**Hand-over after the customer visit: television wall mount**

The customer sells to homes and small hotels. They want a wall mount that lets one person pull the television out by its edges, turn it towards a seat and push it back. It must stay where it is left.

**Screen.** Up to 45 kg and 60 inches, with its centre of gravity up to 40 mm in front of its back. Hole patterns run from 200 x 200 to 400 x 400 mm, for M6 or M8 screws.

**Wall.** Masonry, or studs at 400 or 406 mm centres. Fitters use 8 mm coach screws; head and washer stand 7.1 mm high.

**Movement**
- Back of the screen 85 mm or less from the wall when pushed home, and at least 300 mm when pulled out.
- Swivel at least 40 degrees each way, measured without a screen.
- Tilt at least 12 degrees down, and a full-weight screen must still be able to hang plumb.
- Levelling of at least 4 degrees each way after fitting.

**Strength.** No yielding at 45 kg. The customer's laboratory also hangs four times that at full reach: the mount may bend but must not drop the screen. A knock from below must not dislodge the screen.

**Size and mass.** At most 500 mm wide when pushed home, so that the screen hides it. At most 4.5 kg, for parcel post.

**Life.** Dry rooms, 20,000 movements, black finish.

**Business.** 100,000 a year, at an ex-works cost of 15 euros or less.

**Our means.** We are a general metal-goods factory: machining, presses, bar and tube work, laser cutting, welding, plating, wet and powder paint. Regular suppliers do die casting, extrusion, plastics, forging, springs, gas struts, bearings and fasteners.

## Design

## What 45 kg does at full reach

45 kg is 441 N. I aim for 350 mm of reach, so the weight acts 390 mm from the wall. With the wall pivots 20.5 mm off the wall, the moment on them is 441 x 0.370 = 163 N m.

Square on, two sides would share this. At 45 degrees of swivel the centre of gravity, 96.5 mm ahead of the head pivots, moves 68 mm sideways. I therefore size one side for the whole load, and check the fourfold test with the load shared.

## Getting out 350 mm and back to 77

All main pivots are plumb, so weight does not drive them and friction can hold the screen.

| Choice | Taken | Rejected, and why |
|---|---|---|
| Arms | two folding arms, joined by a centre plate | Scissor: keeps the screen parallel, so no swivel. Single arm: carries 446 N m at its elbow in the fourfold test, against 223 a side |
| Elbow | front arm between an upper and a lower rear arm | One rear arm: 163 N m on bushes 17.6 mm apart is 9.3 kN each, or 105 MPa on 8 x 11 mm of acetal |
| Arm stock | steel box tube | Die-cast aluminium: dies and bored pivots work against the 15 euros |
| Wall rail | angle section | Flat strip: 142 N m on 72 mm³ is about 2,000 MPa |
| Screen side | two sliding brackets on a rail frame | Plate 420 mm square in 1.9 mm steel: 2.6 kg before holes, over half the mass limit |

Rear arms are 117 mm between pivots and front arms 167 mm. The 50 mm difference equals the offset between wall pivots (80 mm from the middle) and head pivots (30 mm), so the arms fold flat. The screen's back is then at 20.5 + 18 + 21 + 17.5 = 77 mm. Folded rear arms leave 7.5 mm over the rail for the 7.1 mm screw heads.

Each rear arm has a mitred heel that meets its rail at 86 degrees. This stops the elbows about 11 degrees short of straight at worst, so neither can go over centre.

## Passing the couple through the elbow

The rear arms of a side are 96.6 mm apart in height. The wall moment becomes 163 / 0.0966 = 1.7 kN, pulling on the upper arm and pushing on the lower.

With rear and front arms in line and pointing straight at the screen's centre of gravity, the elbow sees 441 x (0.167 + 0.0965) = 116 N m, or 1,200 N on each rear arm. That force acts 34 mm from the front arm's face, giving 41 N m. An M8 bolt alone would see 810 MPa there. A 12.7 x 10.1 mm sleeve, welded through the front arm, sees 338 MPa even if the bolt inside takes nothing. S355 yields at 355.

The front arm is 28.6 x 19.05 x 1.5 mm tube. At its sleeve holes about 480 mm³ of section modulus is left: 116 N m gives 240 MPa.

## Holding still by friction alone

Acetal bushes run on plain bolt shanks in steel sleeves. At the wall and head, a nylon-insert lock nut draws the fork shut on the bush flanges, taking up 0.6 mm of play. At the elbow a wave washer keeps the pressure. The nuts keep their setting, but acetal creeps under pressure, so the drag can fade. If tests show that it does, the wall and head pivots need wave washers too.

## A rail that spans two studs

With 1.7 kN at one pivot, 120 mm from a stud, the upper rail carries 1.7 x 120 x 280 / 400 = 142 N m. Its flange is 38 mm deep in the middle. At the pivot hole the section has about 1,050 mm³, so 135 MPa. Slots 32 mm long reach both stud spacings. Both flanges are notched, as one rail serves top and bottom; the lower notch clears the folded elbow's nut.

## Hanging, tilting and levelling

Hook plates on each bracket drop over the frame's upper lip and slide to suit the screen. Bent ends stop them sliding off. From below, an M5 x 25 safety screw is run up until its head is tight on a welded nut. With bracket and frame in line, its tip stops 10.5 mm below the lower shelf: full tilt takes up nearly 10 mm and the hooks hold until 12, so it can stay in and never loads the lip. A screw pressed on the shelf would have to be backed out to change the tilt, and until it was run up again a knock could lift the screen off; with the screen tilted down it could also bend the upper lip.

Hook plates and bracket form a knee on an M6 screw. An M5 clamp screw in an arc slot limits tilt to 15 degrees down and 3 up. Four frame bolts in arc slots of the centre plate give 5 degrees of levelling each way.

## Materials and processes at 100,000 a year

| Pieces | Material | Process | What it asks of the shape |
|---|---|---|---|
| Wall rails, centre plate | S355, 3.42 mm | progressive die | one thickness, reliefs beside tabs |
| Wall upright | DC01, 1.52 mm | progressive die | plain bends |
| Frame rails; brackets | S355, 1.9; 1.52 mm | progressive die | one bend radius for each piece |
| Hook plates, inner; outer | S355, 1.9; 2.66 mm | progressive die, outer ones tapped in it | a collar for the thread |
| Arms | S355 box tube | saw, drill in a jig | one section for all |
| Elbow sleeves, end posts | S355 tube | saw, weld | welds outside, vents for the posts |
| Other arm sleeves | S235 tube | saw, press in | 0.1 mm of grip |
| Safety nuts | S355 flat bar | saw, drill, tap, weld | thread away from the seams |
| Bushes and spacers of the arms | acetal | injection moulding | even walls, draft |
| Arm plugs; tilt spacers | PP; PA6 | injection moulding | draft |
| Wall and head bolts | 23MnB4 | cold heading, thread rolling | short thread |
| Clamp spacers | S235 tube | saw, blacken | square ends |

Sheet pieces and arms are powder coated, after any welding, with sleeve bores and threads masked; bolts and screws are blackened. The 15 euros also decides the sharing of pieces: one rail serves top and bottom, one rear arm fits four places and one bush fits eight.

Bought: elbow bolts (M8 x 140, class 10.9), frame bolts, tilt, clamp, safety and upright screws, nuts and washers.

## Order of assembly

1. Press sleeves into the arms; weld elbow sleeves, frame and safety nuts; coat.
2. Screw the rails to the upright. Press plugs, bushes and spacers into the arms.
3. Bolt the rear arms into the wall forks, then the front arms between them.
4. Fit the centre plate and set the drag of all eight pivot nuts.
5. Bolt on the rail frame.
6. Join brackets and hook plates, hang them and run up the safety screws.

## Check against the brief

| Target | Verdict |
|---|---|
| 85 mm or less folded | Met: 77 mm with arms flat; slightly less if pushed on. At full roll the nuts of two frame bolts can land on the rear arms' heels, still under 83 mm |
| 300 mm or more out | Met: 350 mm |
| Swivel 40 degrees | Met when pulled out to about 320 mm: 45 each way. Less near the wall, and a wide screen meets the wall sooner |
| Tilt 12 degrees down, plumb under load | 15 down: met. Plumb: to be tested; I estimate 2 to 2.5 degrees of lean against 3 of upward tilt |
| Levelling 4 degrees | Met: 5 |
| Hole patterns, studs | Met: 9 mm holes and slots clear M8; each bracket takes rows from 200 mm (76.5 + 123.5) to 400 mm (226.5 + 173.5) apart, and the brackets slide or hang to suit the width. The rail's outer slots take screws 361 to 407 mm apart |
| 500 mm wide | Met: frame 444 mm, under 460 when rolled |
| No yielding at 45 kg | To be tested. By hand calculation the front arm, elbow sleeve and wall rail stay under yield with the arms in line and one side taking the whole load; the sleeve's margin is small. A bent elbow also twists the rear arms, which I have not calculated and must work out before release |
| Four times the load | To be tested. At full reach each elbow carries 223 N m. On an elastic basis that is 465 MPa in the front arm, and 650 in the elbow sleeve without its bolt's help, so they will bend. S355 is only sure of 470 MPa before it breaks: the plastic strength of sleeve and bolt together must be worked out first, and the sleeve made thicker if it falls short, with the front arm checked again at its larger holes |
| 20,000 movements; staying where it is left | To be tested |
| Knock from below | To be tested at every tilt, with pieces at their limits of size. The safety screws stop the lift before the hooks let go, but the window is narrow: 1.5 mm with bracket and frame in line, 0.7 at 3 degrees of upward tilt |
| 4.5 kg | Missed: about 4.9 kg estimated. Deep rail flanges, arm walls and sleeves cost the mass. Before release the wall rails must go to 2.5 mm sheet and the frame rails to 1.5, which sheds 0.5 of their 2.2 kg. The wall rail's 135 MPa becomes 185; its twist is still to be worked out, as the arm pulls 22 mm from the rail's flange and 2.5 mm sheet is only 0.39 as stiff against that. Then yielding, the fourfold load and the lean must be checked again, and the upward tilt must grow if its 3 degrees no longer cover the lean. The model does not have these gauges yet: its wall rails are 3.42 mm and its frame rails 1.9 |
| Dry rooms, black finish | Met: near-black coat (#232323), black plastics, blackened fasteners |
| 15 euros | Not costed, which must be done before release; plain tube, shared pieces and DC01 for the upright serve it |

Weak spots that stay open:
- A straight push from full reach may take about 200 N; starting with one edge is easier. If one person can't manage it, the heels must stop the arms sooner; 350 mm of reach leaves room for that.
- The brackets are 422 mm long and show behind a lower screen. The customer has yet to be asked about this.

Another must be tested before release: nothing clamps the hooks to the frame, so they must stay put under a sideways pull.

design.py (build123d, millimetres) builds the pieces and their assembly, and ends with product, the parts list, where each made piece names the folder of its shop programs. Its other words: bodies: what moves as one, the first standing still; joins: how the copies of a body hold; joints: a tree, each at 0 in the pose drawn; stops: copies that meet at the end of a range; loops: pins that close a linkage; followers: pushed along until they touch; order: each copy with the way it comes from, and how far; show: about six seconds of the product at work; stands: false if it is held, hung or bolted down; mounted: what a wall, door or bench holds; carries: the load of its use; yearly: how many are made in a year; spec: the ratings, loads, sizes and flows of such a product.

FILE: design.py
"""Full-motion twin-arm wall mount for a screen of up to 45 kg."""
from math import acos, asin, atan2, cos, degrees, dist, radians, sin, tan

from build123d import *


# Sheet gauges; heights are from the middle of the mount, depths from the face a flange leaves
THIN, MEDIUM, THICK, HEAVY = 1.52, 1.9, 2.66, 3.42  # sized for the rated load
BEND = 0.8  # inside radius, in thicknesses
ZONE = BEND + 1  # outside radius, in thicknesses
WALL_W, FRAME_W = 430, 444  # at VESA 400 the hooks have 6 to spare at each end stop
SLOT_W = 9  # clears M8: wall screws and VESA screws
PIVOT_D, PIVOT_HOLE = 8, 8.3

# Arms
ARM_W, ARM_H, ARM_R = 19.05, 28.575, 2.5
ARM_Z, ARM_END = 48.3, 10
ARM_TOP = ARM_Z + ARM_H / 2
WALL_X, HEAD_X = 80, 30  # pivots, from the middle
STAND_OFF = 20.5  # wall pivots: a folded arm clears an 8 mm coach screw, DIN 571, on its washer (7.1 high)
HEAD_OFF = 18  # head pivots, from the front of the centre plate
REAR_L = 117
FRONT_L = REAR_L + WALL_X - HEAD_X  # the arms fold flat, and go on until the centre plate meets the rear arms
OPEN = 86  # degrees from the wall; the mitred heels meet the rails here, and so neither elbow can come straight
HEEL = (STAND_OFF - HEAVY + ARM_W / 2 * cos(radians(OPEN))) / sin(radians(OPEN))
SPACER_D, POST_D = 19.05, 9.525
ARM_WALL, POST_WALL = 1.5, 1.2
PLUG_HEAD = 1.5
PLUG_DEEP, PLUG_WALL, PLUG_LEG = 5, 1.3, 23.4
PLAY, GRIP = 0.2, 0.3  # a side: beside the legs of a plug, and the crush of its ribs

# Pivots: a steel sleeve through both walls of the arm, with an acetal bush in each end
SLEEVE_D, SLEEVE_BORE, CRUSH_BORE, SLEEVE_HOLE = 12.7, 10.1, 8.3, 12.6
BUSH_D, BUSH_BORE, BUSH_DEEP, DRAFT = SLEEVE_BORE + 0.25, 8.2, 11, tan(radians(0.55))  # at its root, and at its tip
BUSH_FLANGE_D, BUSH_FLANGE, SPACER_WALL, LEAD_IN = 17, 1.2, 1.8, 0.5
FORK_PLAY = 0.6  # for four coats and for the bends; the lock nut draws the fork shut
WASHER_T, WAVE_T = 1.6, 0.5
WALL_BOLT_L, HEAD_BOLT_L = 55, 50
PITCH, THREAD_L, ROLLED_D = 1.25, 11.5, 7.2  # a short thread: the bushes run on plain shank
ELBOW_SPACER_L = ARM_Z - ARM_H
ELBOW_SLEEVE_L = ARM_H + 2 * (ELBOW_SPACER_L - SPACER_WALL)
WELD_ROOM = 2.5  # the elbow's skirts end so much sooner, to clear a MIG fillet of up to 4 round the sleeve

# Wall frame
WALL_Z, WALL_END_Z = 72.3, 42
WALL_DEPTH, WALL_DEPTH_END = 38, 30
WALL_TAB_Z = ARM_Z - ARM_H / 2 - BUSH_FLANGE - FORK_PLAY / 2 - HEAVY
WALL_EDGE_Z = WALL_TAB_Z + ZONE * HEAVY
WALL_SLOT_L, WALL_SLOT_PITCH, WALL_SLOT_Z = 32, 48, 57.7  # the outer slots reach studs at 400 and 406
WALL_TAB_W = 32
UPRIGHT_Z, UPRIGHT_W, WAIST = WALL_Z - HEAVY, 64, 53
UPRIGHT_SLOT, UPRIGHT_SLOT_Z = (50, 28), 30  # two slots lighten the upright
WALL_SPACER_L = UPRIGHT_Z - ARM_TOP - FORK_PLAY / 2
FOOT_X, FOOT_Y, FOOT_HOLE = 25, 15.5, 5.5
ELBOW_X, NOTCH_Y = WALL_X + REAR_L, STAND_OFF - 7.7  # the flange is notched for the folded elbow's nut

# Rail frame and centre plate; y = 0 is the front of the lips
LIP_Z, SHELF_Z, WEB_Z, FRAME_DEPTH = 76, 60, 32.3, 21
STOP_Z, STOP_DEPTH = 64.5, 13.5
RAIL_SLOT_X, RAIL_SLOT_L, RAIL_SLOT_PITCH = 89.5, 33, 50.5
BOLT_X, BOLT_Z, SQUARE = 55, 46.4, 6.7
NECK_ANGLE = degrees(atan2(BOLT_Z, BOLT_X))  # the square necks lie along the levelling slots
POST_X, POST_Y = 200, 11
VENT_D = 3  # vents the welded posts
PLATE_W, PLATE_H, PLATE_R = 141, 2 * SHELF_Z, 5
HEAD_TAB_Z, HEAD_TAB_W, RELIEF = ARM_H / 2 + BUSH_FLANGE + FORK_PLAY / 2 + HEAVY, 22, 3.5
LEVEL = 5  # degrees each way, in arc slots of the centre plate

# Brackets: VESA 200 x 200 to 400 x 400; y = 0 is the screen face
BRACKET_W, BRACKET_DEPTH, BRACKET_TOP, BRACKET_BOTTOM, TONGUE = 22, 17.5, 230.5, -180, 6
HOLE_Z, HOLE_PITCH, HOLES = 61.5, 15, 12
SLOT_Z, SLOT_L, SLOT_PITCH, SLOTS = -10, 41.5, 50.3, 4
LUG_TOP = -88.5
LUG_DEPTH = 31.5
SAFETY_Y, SAFETY_L = 25.75, 25  # the screw's head is tight on its nut
SAFETY_GAP = 10.5  # from its tip to the lower shelf, with the bracket plumb: full tilt takes nearly 10, the hooks hold until 12
NUT_L, NUT_W, NUT_H = BRACKET_W - 2 * THIN, 14.287, 4.5  # a flat bar from lug to lug
NUT_OFF = LUG_DEPTH - NUT_W / 2 - SAFETY_Y  # from its thread to its middle: it ends flush with the lugs
NUT_Z = -SHELF_Z - MEDIUM - SAFETY_GAP - SAFETY_L
KNEE, CLAMP, PILOT = (14, -5), (11, 17), (10.7, 27.5)  # holes of the hook plates
KNEE_HOLE, CLAMP_HOLE, PILOT_HOLE = 6.4, 5.5, 3
COLLAR_H = 2.2  # with the plate, six turns of thread for the clamp screw
KNEE_UP, KNEE_DOWN = -5.3, 30  # between hook and bracket, for a tilt of 3 up and 15 down
LIP_RELIEF = 9.7  # behind the hook plates the flanges are cut back, to clear the upper lip when tilted up
THROAT_R = 1.5
THROAT = (BRACKET_DEPTH + MEDIUM / 2, LIP_Z - (THROAT_R**2 - MEDIUM**2 / 4) ** 0.5)  # the hook rocks about this
TILT_SPACER_D, TILT_SPACER_L = 12, BRACKET_W - 2 * THIN - 0.2
CLAMP_SPACER_D, CLAMP_SPACER_WALL = 9.525, 2

REACH, SHIFT, SWIVEL, BRACKET_X = 321.5, -21.5, -5, 105
MIDDLE = TONGUE - BRACKET_BOTTOM


def mirrored(corners):
    """The corners of a right half, then those of the left half."""
    return corners + [(-u, *rest) for u, *rest in reversed(corners)]


# Outlines, as corners (u, v) or (u, v, radius)
WALL_TAB = mirrored([(WALL_TAB_W / 2, 0), (WALL_TAB_W / 2, 6), (10.5, STAND_OFF + ARM_W / 2, 9)])
HEAD_TAB = mirrored([(HEAD_TAB_W / 2, 0), (HEAD_TAB_W / 2, 5), (7.5, HEAD_OFF + 9.5, 6.5)])
WINDOW = mirrored([(HEAD_TAB_W / 2, 0), (HEAD_TAB_W / 2 + RELIEF, 0, 3), (HEAD_TAB_W / 2 + RELIEF, 5.5),
                   (10.6, HEAD_OFF + 13.3, 10)])  # wider than its tab by the punch that cuts round it
WALL_WEB = mirrored([(WALL_W / 2, WALL_Z - ZONE * HEAVY), (WALL_W / 2, WALL_END_Z, 8), (WALL_X + WALL_TAB_W / 2, WALL_EDGE_Z)])
WALL_FLANGE = mirrored([(WALL_W / 2, 0), (WALL_W / 2, 24, 3), (ELBOW_X + 10.5, 24, 3), (ELBOW_X + 8, NOTCH_Y, 6),
                        (ELBOW_X - 8, NOTCH_Y, 6), (ELBOW_X - 14, WALL_DEPTH_END, 6), (WALL_X + 25, WALL_DEPTH, 60)])
FOOT = mirrored([(UPRIGHT_W / 2, 0), (UPRIGHT_W / 2, 22, 4)])
RAIL_END = FRAME_W / 2 - ZONE * MEDIUM
RAIL_WEB = mirrored([(RAIL_END, 0), (RAIL_END, SHELF_Z + MEDIUM - WEB_Z, 5)])
RAIL_LIP = mirrored([(RAIL_END, 0), (RAIL_END, LIP_Z - SHELF_Z)])
RAIL_STOP = mirrored([((LIP_Z - STOP_Z) / 2, 0), ((LIP_Z - STOP_Z) / 2, STOP_DEPTH, 2.5)])
HOOK = [(10, -11.5, 4), (23, -11.5, 5), (28, 10, 20), (27, 46, 2), (16, 50, 2), (THROAT[0] - THROAT_R, THROAT[1]),
        (THROAT[0] + THROAT_R, THROAT[1]), (23.8, 63.5, 1.2), (27, 65, 1.2), (27, 85.5, 5), (10.5, 85.5, 3), (6.6, 62, 20), (3.2, 19, 20)]
WALL_SLOTS = [(s * i * WALL_SLOT_PITCH, WALL_SLOT_Z) for s in (1, -1) for i in (1, 2, 3, 4)]
RAIL_SLOTS = [(s * (RAIL_SLOT_X + i * RAIL_SLOT_PITCH), BOLT_Z) for s in (1, -1) for i in range(3)]
VESA_HOLES = [(0, HOLE_Z + i * HOLE_PITCH) for i in range(HOLES)]
VESA_SLOTS = [(0, SLOT_Z - i * SLOT_PITCH) for i in range(SLOTS)]
SIDES = (1, -1)
FOUR = [(1, 1), (1, -1), (-1, 1), (-1, -1)]  # right upper, right lower, left upper, left lower


def outline(corners):
    with BuildSketch() as face:
        Polygon(*[c[:2] for c in corners], align=None)
        for u, v, radius in [c for c in corners if len(c) == 3]:
            fillet(face.vertices().sort_by_distance((u, v, 0))[0], radius)
    return face.sketch


def flange(corners, t, origin, out, back):
    """A flange and its bend. It starts at the outside corner origin and runs along out; its sheet runs along back."""
    with BuildPart() as part:
        extrude(outline(corners), ZONE * t)
        with BuildSketch(Plane.YZ):
            RectangleRounded(100, 100, ZONE * t, align=Align.MIN)
            offset(amount=-t, mode=Mode.SUBTRACT)
        extrude(amount=FRAME_W, both=True, mode=Mode.INTERSECT)
    return Plane(origin, x_dir=Vector(out).cross(Vector(back)), z_dir=back) * part.part


def arc_slot(centre, through, start, end, width, screw):
    """A slot in which a screw at through swings from start to end degrees about centre."""
    radius = dist(centre, through)
    angle = degrees(atan2(through[1] - centre[1], through[0] - centre[0]))
    play = degrees((width - screw) / 2 / radius)
    with BuildSketch() as slot:
        with BuildLine(mode=Mode.PRIVATE):
            path = CenterArc(centre, radius, angle + start + play, end - start - 2 * play)
        SlotArc(path, width)
    return slot.sketch


def level_slots():
    return [arc_slot((0, 0), (s * BOLT_X, u * BOLT_Z), -LEVEL, LEVEL, SQUARE, SQUARE + 3) for s, u in FOUR]


def neck_holes():
    return [Location((s * BOLT_X, BOLT_Z), s * NECK_ANGLE) * outline(mirrored([(SQUARE / 2, -SQUARE / 2, 0.8), (SQUARE / 2, SQUARE / 2, 0.8)]))
            for s in SIDES]


def tilt_slot():
    return arc_slot(KNEE, CLAMP, -KNEE_DOWN, -KNEE_UP, CLAMP_HOLE, 5)


def bracket_side(s):
    corners = [(BRACKET_BOTTOM, 0), (BRACKET_BOTTOM, 9, 3), (-131, BRACKET_DEPTH, 30), (-105, BRACKET_DEPTH, 5), (-100, LUG_DEPTH, 4),
               (LUG_TOP, LUG_DEPTH, 2), (LUG_TOP, BRACKET_DEPTH, 1), (-25, BRACKET_DEPTH, 20), (12, 28, 8), (23, 27, 5), (36, 17, 10),
               (58, LIP_RELIEF + 1, 10), (78, LIP_RELIEF, 2), (82, 17, 2), (135, 17, 30), (BRACKET_TOP, 9.5, 3), (BRACKET_TOP, 0)]
    return [(s * z, *rest) for z, *rest in corners]


def upright_web():
    top = UPRIGHT_Z - ZONE * THIN
    with BuildSketch() as web:
        with BuildLine():
            for s in (1, -1):
                ThreePointArc((s * UPRIGHT_W / 2, -top), (s * WAIST / 2, 0), (s * UPRIGHT_W / 2, top))
                Line((-UPRIGHT_W / 2, s * top), (UPRIGHT_W / 2, s * top))
        make_face()
    return web.sketch


def bracket_web():
    half = BRACKET_W / 2 - ZONE * THIN
    with BuildSketch() as web:
        with BuildLine():
            for s, end in ((1, BRACKET_TOP), (-1, BRACKET_BOTTOM)):
                ThreePointArc((-half, end), (0, end + s * TONGUE), (half, end))
                Line((s * half, BRACKET_BOTTOM), (s * half, BRACKET_TOP))
        make_face()
    return web.sketch


def hook_outline():
    with BuildSketch() as hook:
        add(outline(HOOK))
        with Locations(THROAT):
            Circle(THROAT_R, mode=Mode.SUBTRACT)
    return hook.sketch


def make_wall_rail():
    with BuildPart() as rail:
        with BuildSketch(Plane.XZ):
            add(outline(WALL_WEB))
            with Locations(WALL_SLOTS):
                SlotOverall(WALL_SLOT_L, SLOT_W, mode=Mode.SUBTRACT)
        extrude(amount=HEAVY)
        add(flange(WALL_FLANGE, HEAVY, (0, 0, WALL_Z), (0, -1, 0), (0, 0, -1)))
        for s in (1, -1):
            add(flange(WALL_TAB, HEAVY, (s * WALL_X, 0, WALL_TAB_Z), (0, -1, 0), (0, 0, 1)))
        with Locations((WALL_X, -STAND_OFF), (-WALL_X, -STAND_OFF)):
            Hole(PIVOT_HOLE / 2)
        with Locations((FOOT_X, -FOOT_Y), (-FOOT_X, -FOOT_Y)):
            Hole(FOOT_HOLE / 2)
    return rail.part


def make_wall_upright():
    with BuildPart() as upright:
        with BuildSketch(Plane.XZ.offset(HEAVY)):
            add(upright_web())
            with Locations((0, UPRIGHT_SLOT_Z), (0, -UPRIGHT_SLOT_Z)):
                SlotOverall(*UPRIGHT_SLOT, rotation=90, mode=Mode.SUBTRACT)
        extrude(amount=THIN)
        for u in (1, -1):
            add(flange(FOOT, THIN, (0, -HEAVY, u * UPRIGHT_Z), (0, -1, 0), (0, 0, -u)))
        with Locations((FOOT_X, -FOOT_Y), (-FOOT_X, -FOOT_Y)):
            Hole(FOOT_HOLE / 2)
    return upright.part


def arm(length, heel):
    with BuildPart() as tube:
        with BuildSketch(Plane.YZ.offset(length + ARM_END)):
            RectangleRounded(ARM_W, ARM_H, ARM_R)
            offset(amount=-ARM_WALL, mode=Mode.SUBTRACT)
        extrude(amount=-length - ARM_END - heel)
        split(bisect_by=Plane((-ARM_END, ARM_W / 2, 0), z_dir=(ARM_W, ARM_END - heel, 0)))
        with Locations((0, 0), (length, 0)):
            Hole(SLEEVE_HOLE / 2)
    return tube.part


def make_rear_arm():
    return arm(REAR_L, HEEL)


def make_front_arm():
    return arm(FRONT_L, ARM_END)


def ring(outside, bore, length):
    with BuildPart() as part:
        with BuildSketch():
            Circle(outside / 2)
            Circle(bore / 2, mode=Mode.SUBTRACT)
        extrude(amount=length)
    return part.part


def make_elbow_sleeve():
    """Passes through a front arm, and is welded to both its walls from outside."""
    return ring(SLEEVE_D, SLEEVE_BORE, ELBOW_SLEEVE_L)


def make_pivot_sleeve():
    """Pressed through an arm at the wall or the head; it spreads the load of the walls over the bushes."""
    return ring(SLEEVE_D, SLEEVE_BORE, ARM_H)


def make_crush_sleeve():
    """Pressed through a rear arm, round the elbow bolt: the nut can't crush the tube, nor can torsion rack its end."""
    return ring(SLEEVE_D, CRUSH_BORE, ARM_H)


def make_clamp_spacer():
    """The clamp screw squeezes hook plates and flanges against it."""
    return ring(CLAMP_SPACER_D, CLAMP_SPACER_D - 2 * CLAMP_SPACER_WALL, TILT_SPACER_L)


def make_end_post():
    return ring(POST_D, POST_D - 2 * POST_WALL, 2 * SHELF_Z)


def make_tilt_spacer():
    """Keeps the flanges of a bracket apart under the tilt screw."""
    with BuildPart() as spacer:
        with BuildSketch():
            Circle(TILT_SPACER_D / 2)
        extrude(amount=1)
        with BuildSketch():
            Circle(TILT_SPACER_D / 2)
        extrude(amount=1 - TILT_SPACER_L, taper=1)
        with BuildSketch(Plane.XY.offset(1)):
            Circle(KNEE_HOLE / 2)
        extrude(amount=-TILT_SPACER_L, taper=-0.8, mode=Mode.SUBTRACT)
    return spacer.part


def bush(flange_outline, seat):
    """Stands on its friction face, and is pressed into a sleeve as far as seat. Its thin wall is even,
    so the sleeve closes the drafted bore to a straight one, with 0.15 of play on the bolt."""
    tip = seat + BUSH_DEEP
    with BuildPart() as part:
        with BuildSketch(Plane.XZ):
            add(outline([(BUSH_BORE / 2 + tip * DRAFT, 0), *flange_outline, (BUSH_D / 2, seat), (BUSH_D / 2 - (BUSH_DEEP - 1) * DRAFT, tip - 1),
                         (BUSH_D / 2 - 0.4, tip), (BUSH_BORE / 2, tip)]))
        revolve()
    return part.part


def rim(across):
    """The chamfer leads into the fork."""
    return [(across / 2 - 2 * LEAD_IN, 0), (across / 2, LEAD_IN)]


def skirt(length):
    """Stops just short of the arm."""
    inside, lean = SPACER_D / 2 - SPACER_WALL, length * DRAFT
    return [*rim(SPACER_D), (SPACER_D / 2 - lean, length - PLAY), (inside + lean, length - PLAY), (inside, SPACER_WALL, 0.5)]


def make_pivot_bush():
    return bush([*rim(BUSH_FLANGE_D), (BUSH_FLANGE_D / 2, BUSH_FLANGE)], BUSH_FLANGE)


def make_wall_spacer():
    """Its hub bears on the sleeve's end."""
    return bush([*skirt(WALL_SPACER_L), (SLEEVE_D / 2, SPACER_WALL, 0.5), (SLEEVE_D / 2 - 0.1, WALL_SPACER_L)], WALL_SPACER_L)


def make_elbow_spacer():
    """Its skirt covers the sleeve, and stops short of the weld."""
    return bush(skirt(ELBOW_SPACER_L - WELD_ROOM), SPACER_WALL)


def make_arm_plug():
    """Two springy, ribbed legs grip the tube and pass the sleeve."""
    face, down = ARM_W / 2 - ARM_WALL - PLAY, (Align.CENTER, Align.CENTER, Align.MAX)
    with BuildPart() as plug:
        with BuildSketch():
            RectangleRounded(ARM_W, ARM_H, ARM_R)
        extrude(amount=PLUG_HEAD)
        fillet(plug.faces().sort_by(Axis.Z)[-1].edges(), 0.8)
        with BuildSketch(), GridLocations(2 * face - PLUG_WALL, 0, 2, 1):
            Rectangle(PLUG_WALL, PLUG_LEG)
        extrude(amount=-PLUG_DEEP, taper=0.5)
        fillet(plug.edges().filter_by(Axis.Y).sort_by_distance((0, 0, 0))[:2], 0.5)
        with GridLocations(2 * face, PLUG_LEG / 3, 2, 3):
            Cylinder(PLAY + GRIP, PLUG_DEEP - 1, align=down)
            with Locations((0, 0, 1 - PLUG_DEEP)):
                Cone(PLAY / 2, PLAY + GRIP, 1, align=down)
    return plug.part


def make_centre_plate():
    """Four tabs are cut free in its windows and bent rearward."""
    with BuildPart() as plate:
        with BuildSketch(Plane.XZ):
            RectangleRounded(PLATE_W, PLATE_H, PLATE_R)
            add(level_slots(), mode=Mode.SUBTRACT)
            for s, u in FOUR:
                with Locations(Location((s * HEAD_X, u * (HEAD_TAB_Z - ZONE * HEAVY)), 90 - 90 * u)):
                    add(outline(WINDOW), mode=Mode.SUBTRACT)
        extrude(amount=-HEAVY)
        for s, u in FOUR:
            add(flange(HEAD_TAB, HEAVY, (s * HEAD_X, 0, u * HEAD_TAB_Z), (0, 1, 0), (0, 0, -u)))
        with Locations((HEAD_X, HEAD_OFF), (-HEAD_X, HEAD_OFF)):
            Hole(PIVOT_HOLE / 2)
    return plate.part


def make_frame_rail():
    with BuildPart() as rail:
        with BuildSketch(Plane.XY.offset(SHELF_Z)):
            with Locations((0, FRAME_DEPTH / 2)):
                Rectangle(2 * RAIL_END, FRAME_DEPTH - 2 * ZONE * MEDIUM)
            with Locations((POST_X, POST_Y), (-POST_X, POST_Y)):
                Circle(VENT_D / 2, mode=Mode.SUBTRACT)
        extrude(amount=MEDIUM)
        add(flange(RAIL_WEB, MEDIUM, (0, FRAME_DEPTH, SHELF_Z + MEDIUM), (0, 0, -1), (0, -1, 0)))
        add(flange(RAIL_LIP, MEDIUM, (0, 0, SHELF_Z), (0, 0, 1), (0, 1, 0)))
        for s in (1, -1):
            add(flange(RAIL_STOP, MEDIUM, (s * FRAME_W / 2, 0, (LIP_Z + STOP_Z) / 2), (0, 1, 0), (-s, 0, 0)))
        with BuildSketch(Plane.XZ):
            with Locations(RAIL_SLOTS):
                SlotOverall(RAIL_SLOT_L, SLOT_W)
            add(neck_holes())
        extrude(amount=-FRAME_DEPTH, mode=Mode.SUBTRACT)
    return rail.part


def make_bracket():
    with BuildPart() as bracket:
        with BuildSketch(Plane.XZ):
            add(bracket_web())
            with Locations(VESA_HOLES):
                Circle(SLOT_W / 2, mode=Mode.SUBTRACT)
            with Locations(VESA_SLOTS):
                SlotOverall(SLOT_L, SLOT_W, rotation=90, mode=Mode.SUBTRACT)
        extrude(amount=-THIN)
        for s in SIDES:
            add(flange(bracket_side(s), THIN, (s * BRACKET_W / 2, 0, 0), (0, 1, 0), (-s, 0, 0)))
        with BuildSketch(Plane.YZ):
            add(tilt_slot())
            with Locations(KNEE):
                Circle(KNEE_HOLE / 2)
        extrude(amount=BRACKET_W, both=True, mode=Mode.SUBTRACT)
    return bracket.part


def make_safety_nut():
    """Tapped M5 and welded to both lugs of a bracket; it bears the thrust of the safety screw."""
    with BuildPart() as nut:
        with BuildSketch(), Locations((0, NUT_OFF)):
            Rectangle(NUT_L, NUT_W)
        extrude(amount=NUT_H)
        Hole(5 / 2)
    return nut.part

def hook(t, clamp_hole, collar=0):
    """The collar rises from the upper face (1) or the lower one (-1)."""
    with BuildPart() as plate:
        extrude(hook_outline(), t, dir=(0, 0, 1))
        if collar:
            with Locations((*CLAMP, t / 2 + collar * (t + COLLAR_H) / 2)):
                Cylinder((clamp_hole + t) / 2, COLLAR_H)
        for place, d in ((KNEE, KNEE_HOLE), (CLAMP, clamp_hole), (PILOT, PILOT_HOLE)):
            with Locations(place):
                Hole(d / 2)
    return plate.part


def make_hook_plate():
    return hook(MEDIUM, CLAMP_HOLE)


def make_right_hook_plate():
    return hook(THICK, 5, 1)


def make_left_hook_plate():
    return hook(THICK, 5, -1)


# Standard parts, by thread
BUTTON_HEAD = {5: (9.5, 2.75, 3), 8: (14, 4.4, 5)}  # ISO 7380: across, high, key
PAN_HEAD = {5: (9.5, 3.7), 6: (12, 4.6)}  # ISO 7045: across, high
LOCK_NUT = {5: (8, 4.7, 6.2), 6: (10, 5.2, 7), 8: (13, 6.8, 9.2)}  # ISO 7040: flats, hexagon, whole height

def screw(d, length, across, high, edge):
    with BuildPart() as part:
        with BuildSketch(Plane.XZ):
            with BuildLine():
                Polyline((0.2 * across, high), (0, high), (0, -length), (d / 2 - 0.6, -length), (d / 2, 0.6 - length),
                         (d / 2, 0), (across / 2, 0), (across / 2, edge))
                RadiusArc((0.2 * across, high), (across / 2, edge), 0.45 * across)
            make_face()
        revolve()
    return part.part


def make_button_screw(d, length):
    across, high, key = BUTTON_HEAD[d]
    with BuildPart() as part:
        add(screw(d, length, across, high, 0.15 * high))
        with BuildSketch(Plane.XY.offset(high)):
            RegularPolygon(key / 2, 6, major_radius=False)
        extrude(amount=-0.6 * high, mode=Mode.SUBTRACT)
    return part.part


def make_pan_screw(d, length):
    across, high = PAN_HEAD[d]
    with BuildPart() as part:
        add(screw(d, length, across, high, 0.45 * high))
        with BuildSketch(Plane.XY.offset(high)):
            Rectangle(d, d / 5)
            Rectangle(d / 5, d)
        extrude(amount=-0.6 * high, mode=Mode.SUBTRACT)
    return part.part


def make_lock_nut(d):
    flats, hexagon, high = LOCK_NUT[d]
    with BuildPart() as nut:
        with BuildSketch(Plane.XZ):
            Polygon((d / 2, 0), (flats / 2, 0), (0.6 * flats, d / 8), (0.6 * flats, hexagon - d / 8), (0.47 * flats, hexagon),
                    (0.47 * flats, high - 0.8), (0.4 * flats, high), (d / 2, high), align=None)
        revolve()
        with BuildSketch():
            RegularPolygon(flats / 2, 6, major_radius=False)
        extrude(amount=high, mode=Mode.INTERSECT)
    return nut.part


def pivot_bolt(length):
    """A button head, a plain shank, and the run-out of its rolled thread."""
    with BuildPart() as bolt:
        add(make_button_screw(PIVOT_D, length))
        with BuildSketch(Plane.XZ), Locations((PIVOT_D / 2, THREAD_L - length)):
            step = (PIVOT_D - ROLLED_D) / 2
            Polygon((0, 0), (0, PITCH + 0.5), (-step, PITCH), (-step, 0), align=None)
        revolve(mode=Mode.SUBTRACT)
    return bolt.part


def make_wall_bolt():
    return pivot_bolt(WALL_BOLT_L)


def make_head_bolt():
    return pivot_bolt(HEAD_BOLT_L)


def make_frame_bolt():
    """Carriage bolt M6 x 16, DIN 603."""
    with BuildPart() as bolt:
        with BuildSketch(Plane.XZ):
            with BuildLine():
                Polyline((0, 3.5), (0, -16), (2.4, -16), (3, -15.4), (3, -5), (2.7, -5), (2.7, 0), (8, 0))
                TangentArc((0, 3.5), (8, 0), tangent=(1, 0))
            make_face()
        revolve()
        Box(6, 6, 4, align=(Align.CENTER, Align.CENTER, Align.MAX))
    return bolt.part


# Where things stand; s is 1 on the right and -1 on the left, u is 1 above and -1 below
WALL = Pos(0, 0, MIDDLE + FORK_PLAY)  # the weight takes up the play of the wall forks and of the head's
FRAME = Pos(SHIFT, -REACH, MIDDLE) * Rot(Z=SWIVEL)
ACROSS, BACK = FRAME.x_axis.direction, FRAME.y_axis.direction


def wall_fork(s):
    return WALL * Pos(s * WALL_X, -STAND_OFF)


def head_fork(s, frame=FRAME):
    return frame * Pos(s * HEAD_X, FRAME_DEPTH + HEAD_OFF)


def wall_pivot(s):
    return wall_fork(s) * Pos(0, 0, -FORK_PLAY / 2)


def head_pivot(s, frame=FRAME):
    return head_fork(s, frame) * Pos(0, 0, FORK_PLAY / 2)


def rear_arm(s, frame=FRAME):
    span = head_pivot(s, frame).position - wall_pivot(s).position
    spread = acos((REAR_L**2 + span.length**2 - FRONT_L**2) / (2 * REAR_L * span.length))
    return wall_pivot(s) * Rot(Z=degrees(atan2(span.Y, span.X) + s * spread))


def elbow(s, frame=FRAME):
    return rear_arm(s, frame) * Pos(REAR_L, 0)


def front_arm(s, frame=FRAME):
    span = elbow(s, frame).position - head_pivot(s, frame).position
    return Pos(head_pivot(s, frame).position) * Rot(Z=degrees(atan2(span.Y, span.X)))


def bracket_at(s):
    return FRAME * Pos(s * BRACKET_X, -BRACKET_DEPTH)


def at_height(z, way=1):
    """At height z, facing up (1) or down (-1)."""
    return Pos(0, 0, z) * Rot(Y=90 - 90 * way)


def beside(s, hole, x, way=1):
    """On a cross screw of a bracket, x outboard of its middle, facing outboard (1) or inboard (-1)."""
    return bracket_at(s) * Pos(s * x, *hole) * Rot(Y=90 * s * way)


def safety_at(s):
    return bracket_at(s) * Pos(0, SAFETY_Y) * at_height(NUT_Z, -1)


def frame_bolt_at(s, u, y, way):
    return FRAME * Pos(s * BOLT_X, y, u * BOLT_Z) * Rot(X=-90 * way) * Rot(Z=-s * u * way * NECK_ANGLE)


TUBE_END = Pos(ARM_END, 0) * Plane.YZ.location
INNER, OUTER = -BRACKET_W / 2 - MEDIUM, BRACKET_W / 2 + THICK  # faces of the hook plates

if __name__ == "__main__":
    pivot_bush, plug, pivot_nut, washer = make_pivot_bush(), make_arm_plug(), make_lock_nut(PIVOT_D), ring(16, 8.4, WASHER_T)
    assembly = Compound(children=[
        *[WALL * at_height(0, u) * make_wall_rail() for u in SIDES],  # Wall rail
        WALL * make_wall_upright(),  # Wall upright-1
        *[WALL * Pos(s * FOOT_X, -FOOT_Y) * at_height(u * WALL_Z, u) * make_button_screw(5, 12) for s, u in FOUR],  # Upright screw
        *[WALL * Pos(s * FOOT_X, -FOOT_Y) * at_height(u * (UPRIGHT_Z - THIN), -u) * make_lock_nut(5) for s, u in FOUR],  # Upright nut
        *[rear_arm(s) * Pos(0, 0, u * ARM_Z) * Rot(X=90 - 90 * s) * make_rear_arm() for s, u in FOUR],  # Rear arm
        *[wall_pivot(s) * Pos(0, 0, u * ARM_Z - ARM_H / 2) * make_pivot_sleeve() for s, u in FOUR],  # Pivot sleeve
        *[elbow(s) * Pos(0, 0, u * ARM_Z - ARM_H / 2) * make_crush_sleeve() for s, u in FOUR],  # Crush sleeve
        *[elbow(s) * Pos(0, 0, u * ARM_Z) * TUBE_END * plug for s, u in FOUR],  # Arm plug
        *[wall_pivot(s) * at_height(u * (ARM_TOP + WALL_SPACER_L), -u) * make_wall_spacer() for s, u in FOUR],  # Wall spacer
        *[wall_pivot(s) * at_height(u * (ARM_TOP - ARM_H - BUSH_FLANGE), u) * pivot_bush for s, u in FOUR],  # Pivot bush
        *[wall_fork(s) * at_height(u * WALL_Z, u) * make_wall_bolt() for s, u in FOUR],  # Wall bolt
        *[wall_fork(s) * at_height(u * WALL_TAB_Z, -u) * washer for s, u in FOUR],  # Pivot washer
        *[wall_fork(s) * at_height(u * (WALL_TAB_Z - WASHER_T), -u) * pivot_nut for s, u in FOUR],  # Pivot nut
        *[front_arm(s) * make_front_arm() for s in SIDES],  # Front arm
        *[head_pivot(s) * Pos(0, 0, -ARM_H / 2) * make_pivot_sleeve() for s in SIDES],  # Pivot sleeve
        *[head_pivot(s) * at_height(u * (ARM_H / 2 + BUSH_FLANGE), -u) * pivot_bush for s, u in FOUR],  # Pivot bush
        *[front_arm(s) * Pos(FRONT_L, 0) * TUBE_END * plug for s in SIDES],  # Arm plug
        *[elbow(s) * Pos(0, 0, -ELBOW_SLEEVE_L / 2) * make_elbow_sleeve() for s in SIDES],  # Elbow sleeve
        *[elbow(s) * at_height(u * (ARM_TOP - ARM_H), -u) * make_elbow_spacer() for s, u in FOUR],  # Elbow spacer
        *[elbow(s) * at_height(u * ARM_TOP, u) * washer for s, u in FOUR],  # Pivot washer
        *[elbow(s) * at_height(ARM_TOP + WASHER_T) * make_button_screw(PIVOT_D, 140) for s in SIDES],  # Elbow bolt
        *[elbow(s) * at_height(-ARM_TOP - WASHER_T, -1) * ring(16, 8.4, WAVE_T) for s in SIDES],  # Wave washer
        *[elbow(s) * at_height(-ARM_TOP - WASHER_T - WAVE_T, -1) * pivot_nut for s in SIDES],  # Pivot nut
        FRAME * Pos(0, FRAME_DEPTH) * make_centre_plate(),  # Centre plate-1
        *[head_fork(s) * at_height(HEAD_TAB_Z) * make_head_bolt() for s in SIDES],  # Head bolt
        *[head_fork(s) * at_height(-HEAD_TAB_Z, -1) * washer for s in SIDES],  # Pivot washer
        *[head_fork(s) * at_height(-HEAD_TAB_Z - WASHER_T, -1) * pivot_nut for s in SIDES],  # Pivot nut
        *[FRAME * at_height(0, u) * make_frame_rail() for u in SIDES],  # Frame rail
        *[FRAME * Pos(s * POST_X, POST_Y, -SHELF_Z) * make_end_post() for s in SIDES],  # End post
        *[frame_bolt_at(s, u, FRAME_DEPTH - MEDIUM, -1) * make_frame_bolt() for s, u in FOUR],  # Frame bolt
        *[frame_bolt_at(s, u, FRAME_DEPTH + HEAVY, 1) * ring(12, 6.4, WASHER_T) for s, u in FOUR],  # Frame washer
        *[frame_bolt_at(s, u, FRAME_DEPTH + HEAVY + WASHER_T, 1) * make_lock_nut(6) for s, u in FOUR],  # Frame nut
        *[bracket_at(s) * make_bracket() for s in SIDES],  # Bracket
        *[bracket_at(s) * Pos(0, SAFETY_Y, NUT_Z) * make_safety_nut() for s in SIDES],  # Safety nut
        *[bracket_at(s) * Plane.YZ.offset(-s * (BRACKET_W + MEDIUM) / 2 - MEDIUM / 2).location * make_hook_plate() for s in SIDES],  # Hook plate
        bracket_at(1) * Plane.YZ.offset(OUTER - THICK).location * make_right_hook_plate(),  # Right hook plate-1
        bracket_at(-1) * Plane.YZ.offset(-OUTER).location * make_left_hook_plate(),  # Left hook plate-1
        *[beside(s, KNEE, TILT_SPACER_L / 2 - 1) * make_tilt_spacer() for s in SIDES],  # Tilt spacer
        *[beside(s, KNEE, INNER, -1) * make_pan_screw(6, 35) for s in SIDES],  # Tilt screw
        *[beside(s, KNEE, OUTER) * ring(12, 6.4, WAVE_T) for s in SIDES],  # Tilt washer
        *[beside(s, KNEE, OUTER + WAVE_T) * make_lock_nut(6) for s in SIDES],  # Tilt nut
        *[beside(s, CLAMP, -TILT_SPACER_L / 2) * make_clamp_spacer() for s in SIDES],  # Clamp spacer
        *[beside(s, CLAMP, INNER, -1) * ring(10, 5.3, 1) for s in SIDES],  # Clamp washer
        *[beside(s, CLAMP, INNER - 1, -1) * make_button_screw(5, 35) for s in SIDES],  # Clamp screw
        *[safety_at(s) * make_pan_screw(5, SAFETY_L) for s in SIDES],  # Safety screw
    ])


def copies(name, *numbers):
    return [f"{name}-{i}" for i in numbers]


def made(name, material, finish="#232323 paint", **more):
    return {name: {"folder": name.lower().replace(" ", "_"), "material": material, "finish": finish, **more}}


def bought(name, what, finish="blackened steel", **more):
    return {name: {"bought": what, "finish": finish, **more}}


def put(names, way, travel):
    return {"put": names, "from": list(way), "travel": travel}


def hinge(name, on, moves, place, axis, span, holds_by, **more):
    return {"name": name, "type": "hinge", "on": on, "moves": moves, "at": list(place.position), "axis": list(axis),
            "range": span, "holds_by": holds_by, **more}


def opened(s, frame=FRAME):
    """Degrees between a rear arm and the wall."""
    return rear_arm(s, frame).x_axis.direction.get_angle(Vector(s, 0, 0))


def bent(s):
    """Degrees by which an elbow is bent."""
    return rear_arm(s).x_axis.direction.get_angle(-front_arm(s).x_axis.direction)


def move(reach, swivel, seconds):
    """The joint angles that bring the head pivots to a reach from the wall, and the frame to a swivel."""
    frame = Pos(0, -reach, MIDDLE) * Rot(Z=swivel) * Pos(0, -FRAME_DEPTH - HEAD_OFF)
    front = front_arm(1, frame).orientation.Z - front_arm(1).orientation.Z
    return {"move": {"right shoulder": opened(1) - opened(1, frame), "left shoulder": opened(-1) - opened(-1, frame),
                     "swivel": swivel - SWIVEL - front}, "seconds": seconds}


def m5(place, start, end):
    return [{"male": False, "d": 5, "pitch": 0.8, "from": (*place, start), "to": (*place, end)}]


def m8(length):
    return [{"male": True, "d": PIVOT_D, "pitch": PITCH, "from": (0, 0, -length), "to": (0, 0, THREAD_L - length)}]


def backed_out(mm):
    """Degrees by which a safety screw is turned."""
    return mm / 0.8 * 360


UP, DOWN = (0, 0, 1), (0, 0, -1)
NAMED = [(1, 1, "right"), (2, -1, "left")]  # number of the copy, s, name
PAIRS = {1: (1, 2), 2: (3, 4)}  # upper and lower copy of each side

ELBOW_GAP = 2 * (WALL_X + REAR_L * cos(radians(OPEN)))  # both shoulders on their stops; the plate in line with the other arm
LEAST_BENT = 90 - OPEN + degrees(asin((FRONT_L**2 + ELBOW_GAP**2 - (FRONT_L + 2 * HEAD_X) ** 2) / (2 * FRONT_L * ELBOW_GAP)))

bodies = {"wall": ["Wall rail-1"],
          "head": ["Centre plate-1", *copies("Head bolt", 1, 2), *copies("Pivot washer", 9, 10), *copies("Pivot nut", 7, 8)],
          "frame": [*copies("Frame rail", 1, 2), *copies("End post", 1, 2),
                    *[f"Frame {part}-{i}" for part in ("bolt", "washer", "nut") for i in (1, 2, 3, 4)]]}
for i, s, side in NAMED:
    a, b = PAIRS[i]
    bodies[f"{side} rear arms"] = [*[f"{part}-{n}" for part in ("Rear arm", "Arm plug", "Pivot sleeve", "Crush sleeve", "Pivot bush", "Wall spacer")
                                     for n in (a, b)],
                                   *copies("Pivot washer", a + 4, b + 4), f"Elbow bolt-{i}", f"Wave washer-{i}", f"Pivot nut-{i + 4}"]
    bodies[f"{side} front arm"] = [f"Front arm-{i}", f"Arm plug-{i + 4}", f"Pivot sleeve-{i + 4}", f"Elbow sleeve-{i}",
                                   *copies("Elbow spacer", a, b), *copies("Pivot bush", a + 4, b + 4)]
    bodies[f"{side} hook"] = [f"Hook plate-{i}", f"{side.title()} hook plate-1", *[f"Tilt {part}-{i}" for part in ("screw", "washer", "nut")],
                              *[f"Clamp {part}-{i}" for part in ("screw", "washer", "spacer")]]
    bodies[f"{side} bracket"] = [f"Bracket-{i}", f"Safety nut-{i}", f"Tilt spacer-{i}"]
    bodies[f"{side} safety screw"] = [f"Safety screw-{i}"]

joints = [hinge("level", "head", "frame", FRAME, BACK, [-LEVEL, LEVEL], ["Frame rail-1", "Centre plate-1"]),
          hinge("swivel", "right front arm", "head", head_pivot(1), UP, [-52, 70], ["Pivot bush-5", "Centre plate-1"],
                after={"right shoulder": 15})]
stops = [{"joint": "level", "at": end, "between": ["Frame bolt-1", "Centre plate-1"]} for end in (-LEVEL, LEVEL)]
followers = []
for i, s, side in NAMED:
    a, b = PAIRS[i]
    unlocked = {f"{side} lock": backed_out(12)}
    joints += [
        # From the heel stop to the elbow's nut in its notch; the other side follows all the way, not first
        hinge(f"{side} shoulder", "wall", f"{side} rear arms", wall_pivot(s), (0, 0, s), [opened(s) - OPEN, opened(s)],
              [f"Pivot bush-{a}", "Wall rail-1"], after={f"{NAMED[2 - i][2]} shoulder": opened(-s) - 50, "swivel": 30}),
        # From as far as the heel stops let it open to folded flat
        hinge(f"{side} elbow", f"{side} rear arms", f"{side} front arm", elbow(s), (0, 0, -s), [LEAST_BENT - bent(s), 180 - bent(s)],
              [f"Elbow spacer-{a}", f"Rear arm-{a}"]),
        # It slides from the other bracket to the post; for VESA 400 it is hung astride the post
        {"name": f"{side} hook", "type": "turn-slide", "on": "frame", "moves": f"{side} hook", "axis": list(ACROSS),
         "at": list((bracket_at(s) * Pos(0, *THROAT)).position), "range": {"slide": sorted([-174 * s, 76 * s]), "turn": [-15, 2.3]},
         "after": unlocked, "lifts_off": True},  # once the safety screw is backed out
        hinge(f"{side} tilt", f"{side} hook", f"{side} bracket", beside(s, KNEE, 0), ACROSS, [KNEE_UP, KNEE_DOWN],
              [f"Hook plate-{i}", f"Bracket-{i}"]),
        # Run up tight on its nut, it clears the shelf at every tilt and limits the lift
        {"name": f"{side} lock", "type": "screw", "on": f"{side} bracket", "moves": f"{side} safety screw", "pitch": 0.8,
         "at": list(safety_at(s).position), "axis": DOWN, "range": [0, backed_out(SAFETY_L)], "comes_out": True}]
    stops += [{"joint": f"{side} tilt", "at": end, "between": [f"Clamp screw-{i}", f"Bracket-{i}"]} for end in (KNEE_UP, KNEE_DOWN)]
    stops += [{"joint": f"{side} shoulder", "at": opened(s) - OPEN, "between": [f"Rear arm-{a}", "Wall rail-1"]}]
    followers += [{"joint": f"{side} hook.turn", "between": [f"Bracket-{i}", "Frame rail-2"], "toward": 1}]

order = [{"put": ["Wall upright-1"]}, put(["Wall rail-1"], BACK, 40), put(["Wall rail-2"], BACK, 40)]
for n, (s, u) in enumerate(FOUR, 1):
    order += [put([f"Upright screw-{n}"], (0, 0, u), 20), put([f"Upright nut-{n}"], (0, 0, -u), 12)]
for n, (s, u) in enumerate(FOUR, 1):
    along = rear_arm(s).x_axis.direction
    order += [{"group": f"rear arm {n}", "steps": [
                  {"put": [f"Rear arm-{n}"]}, put([f"Pivot sleeve-{n}", f"Crush sleeve-{n}"], UP, 30), put([f"Arm plug-{n}"], along, 10),
                  put([f"Wall spacer-{n}"], (0, 0, u), 20), put([f"Pivot bush-{n}"], (0, 0, -u), 15)]},
              put([f"@rear arm {n}"], along, 40), put([f"Wall bolt-{n}"], (0, 0, u), 60),
              put([f"Pivot washer-{n}"], (0, 0, -u), 16), put([f"Pivot nut-{n}"], (0, 0, -u), 14)]
for i, s, side in NAMED:
    (a, b), along = PAIRS[i], front_arm(s).x_axis.direction
    order += [{"group": f"{side} front arm", "steps": [
                  {"put": [f"Front arm-{i}"]}, put([f"Elbow sleeve-{i}", f"Pivot sleeve-{i + 4}"], UP, 50),
                  put([f"Elbow spacer-{a}", f"Pivot bush-{a + 4}"], UP, 20), put([f"Elbow spacer-{b}", f"Pivot bush-{b + 4}"], DOWN, 20),
                  put([f"Arm plug-{i + 4}"], along, 10)]},
              put([f"@{side} front arm"], -BACK, 40), put([f"Pivot washer-{a + 4}"], UP, 10), put([f"Elbow bolt-{i}"], UP, 145),
              put([f"Pivot washer-{b + 4}"], DOWN, 16), put([f"Wave washer-{i}"], DOWN, 16), put([f"Pivot nut-{i + 4}"], DOWN, 14)]
order += [put(["Centre plate-1"], -BACK, 40), put(copies("Head bolt", 1, 2), UP, 55),
          put(copies("Pivot washer", 9, 10), DOWN, 16), put(copies("Pivot nut", 7, 8), DOWN, 16),
          {"group": "frame", "steps": [{"put": ["Frame rail-2"]}, put(copies("End post", 1, 2), UP, 10), put(["Frame rail-1"], UP, 40)]},
          put(["@frame"], -BACK, 30), put(copies("Frame bolt", 1, 2, 3, 4), -BACK, 40),
          put(copies("Frame washer", 1, 2, 3, 4), BACK, 14), put(copies("Frame nut", 1, 2, 3, 4), BACK, 12)]
for i, s, side in NAMED:
    out = ACROSS * s
    order += [{"group": f"{side} bracket", "steps": [
                  {"put": [f"Bracket-{i}"]}, put([f"Safety nut-{i}"], BACK, 15), put([f"Tilt spacer-{i}"], BACK, 25),
                  put([f"Hook plate-{i}"], -out, 10), put([f"{side.title()} hook plate-1"], out, 10), put([f"Tilt screw-{i}"], -out, 40),
                  put([f"Tilt washer-{i}"], out, 12), put([f"Tilt nut-{i}"], out, 12), put([f"Clamp spacer-{i}"], BACK, 25),
                  put([f"Clamp washer-{i}"], -out, 10), put([f"Clamp screw-{i}"], -out, 40)]},
              {"put": [f"@{side} bracket"], "turn": {"at": list((bracket_at(s) * Pos(0, *THROAT)).position), "axis": list(ACROSS), "angle": -11},
               "path": [[0, 0, 13.2], list(BACK * -30)]},
              put([f"Safety screw-{i}"], DOWN, 35)]

ARMS = copies("Rear arm", 1, 2, 3, 4) + copies("Front arm", 1, 2)
joins = [[f"Front arm-{i}", f"Elbow sleeve-{i}", "weld"] for i in (1, 2)]  # MIG
joins += [[f"Frame rail-{n}", f"End post-{i}", "weld"] for n in (1, 2) for i in (1, 2)]  # MIG
joins += [[f"Bracket-{i}", f"Safety nut-{i}", "weld"] for i in (1, 2)]  # MIG, under both ends of the nut
joins += [[f"{part}-{n}", tube, "press"] for part in ("Arm plug", "Pivot sleeve") for n, tube in enumerate(ARMS, 1)]
for n in (1, 2, 3, 4):
    joins += [[f"Crush sleeve-{n}", f"Rear arm-{n}", "press"], [f"Elbow spacer-{n}", f"Elbow sleeve-{(n + 1) // 2}", "press"],
              [f"Wall spacer-{n}", f"Pivot sleeve-{n}", "press"], [f"Pivot bush-{n}", f"Pivot sleeve-{n}", "press"],
              [f"Pivot bush-{n + 4}", f"Pivot sleeve-{(n + 9) // 2}", "press"]]

product = {
    "name": "Full-motion twin-arm TV wall mount",
    "yearly": 100000,
    "pieces": {  # the S355 sheet is the cold-forming grade S355MC, which takes these bends
        **made("Wall rail", "structural steel S355"), **made("Wall upright", "steel DC01"),
        **made("Rear arm", "structural steel S355"), **made("Front arm", "structural steel S355"),
        **made("Elbow sleeve", "structural steel S355"), **made("Pivot sleeve", "mild steel S235"), **made("Crush sleeve", "mild steel S235"),
        **made("Pivot bush", "acetal (POM)", "black plastic"), **made("Wall spacer", "acetal (POM)", "black plastic"),
        **made("Elbow spacer", "acetal (POM)", "black plastic"),
        **made("Wall bolt", "bolt steel 23MnB4", "blackened steel", threads=m8(WALL_BOLT_L)),
        **made("Head bolt", "bolt steel 23MnB4", "blackened steel", threads=m8(HEAD_BOLT_L)),
        **made("Arm plug", "PP", "black plastic", flexible=True),  # only its legs give
        **made("Centre plate", "structural steel S355"), **made("Frame rail", "structural steel S355"),
        **made("End post", "structural steel S355"), **made("Hook plate", "structural steel S355"),
        **made("Bracket", "structural steel S355"), **made("Safety nut", "structural steel S355", threads=m5((0, 0), 0, NUT_H)),
        **made("Right hook plate", "structural steel S355", threads=m5(CLAMP, 0, THICK + COLLAR_H)),
        **made("Left hook plate", "structural steel S355", threads=m5(CLAMP, -COLLAR_H, THICK)),
        **made("Tilt spacer", "PA6", "black plastic"), **made("Clamp spacer", "mild steel S235", "blackened steel"),
        **bought("Upright screw", "ISO7380 M5x12"), **bought("Upright nut", "ISO7040 M5"),
        **bought("Elbow bolt", "button head socket bolt M8 x 140, class 10.9", material="steel", grams=58,  # ISO 7380 head, extra long
                 threads=[{"male": True, "d": 8, "pitch": 1.25, "from": [0, 0, -140], "to": [0, 0, -112]}]),
        **bought("Pivot washer", "ISO7089 M8"), **bought("Pivot nut", "ISO7040 M8"), **bought("Wave washer", "DIN137 M8"),
        **bought("Frame bolt", "carriage bolt M6 x 16, DIN 603, class 4.6", material="steel", grams=6.2,
                 threads=[{"male": True, "d": 6, "pitch": 1, "from": [0, 0, -16], "to": [0, 0, -5]}]),
        **bought("Frame washer", "ISO7089 M6"), **bought("Frame nut", "ISO7040 M6"),
        **bought("Tilt screw", "ISO7045 M6x35"), **bought("Tilt washer", "DIN137 M6"), **bought("Tilt nut", "ISO7040 M6"),
        **bought("Clamp screw", "ISO7380 M5x35"),  # takes an L-key behind the screen
        **bought("Clamp washer", "ISO7089 M5"), **bought("Safety screw", "ISO7045 M5x25"),
    },
    "bodies": bodies, "joins": joins, "joints": joints, "stops": stops, "followers": followers, "order": order,
    "loops": [{"between": ["left front arm", "head"], "at": list(head_pivot(-1).position), "axis": UP}],

    "show": [move(200, 0, 0.5), move(40, 0, 1.1), move(200, 0, 1.1), move(265, 0, 0.3), move(265, 45, 0.6), move(265, 0, 0.4),
             move(265, -45, 0.4), move(265, 0, 0.4), move(290, 0, 0.3),
             {"move": {"right tilt": KNEE_DOWN, "left tilt": KNEE_DOWN}, "seconds": 0.9}],
    "carries": [{"on": copies("Bracket", 1, 2), "newtons": 441}],

    "spec": {"size": [None, None, 420],
             "mates": [["Bracket-1", "holes 400"], ["Wall rail-1", "holes 406"]],  # a hole and a slot, and two slots
             "loads": [{"on": f"Bracket-{i}", "newtons": 441 / 2, "way": DOWN,
                        "at": list((bracket_at(s) * Pos(0, -40, 25)).position)} for i, s, side in NAMED]},
    "stands": False, "mounted": copies("Wall rail", 1, 2),  # by four or more 8 mm coach screws
}
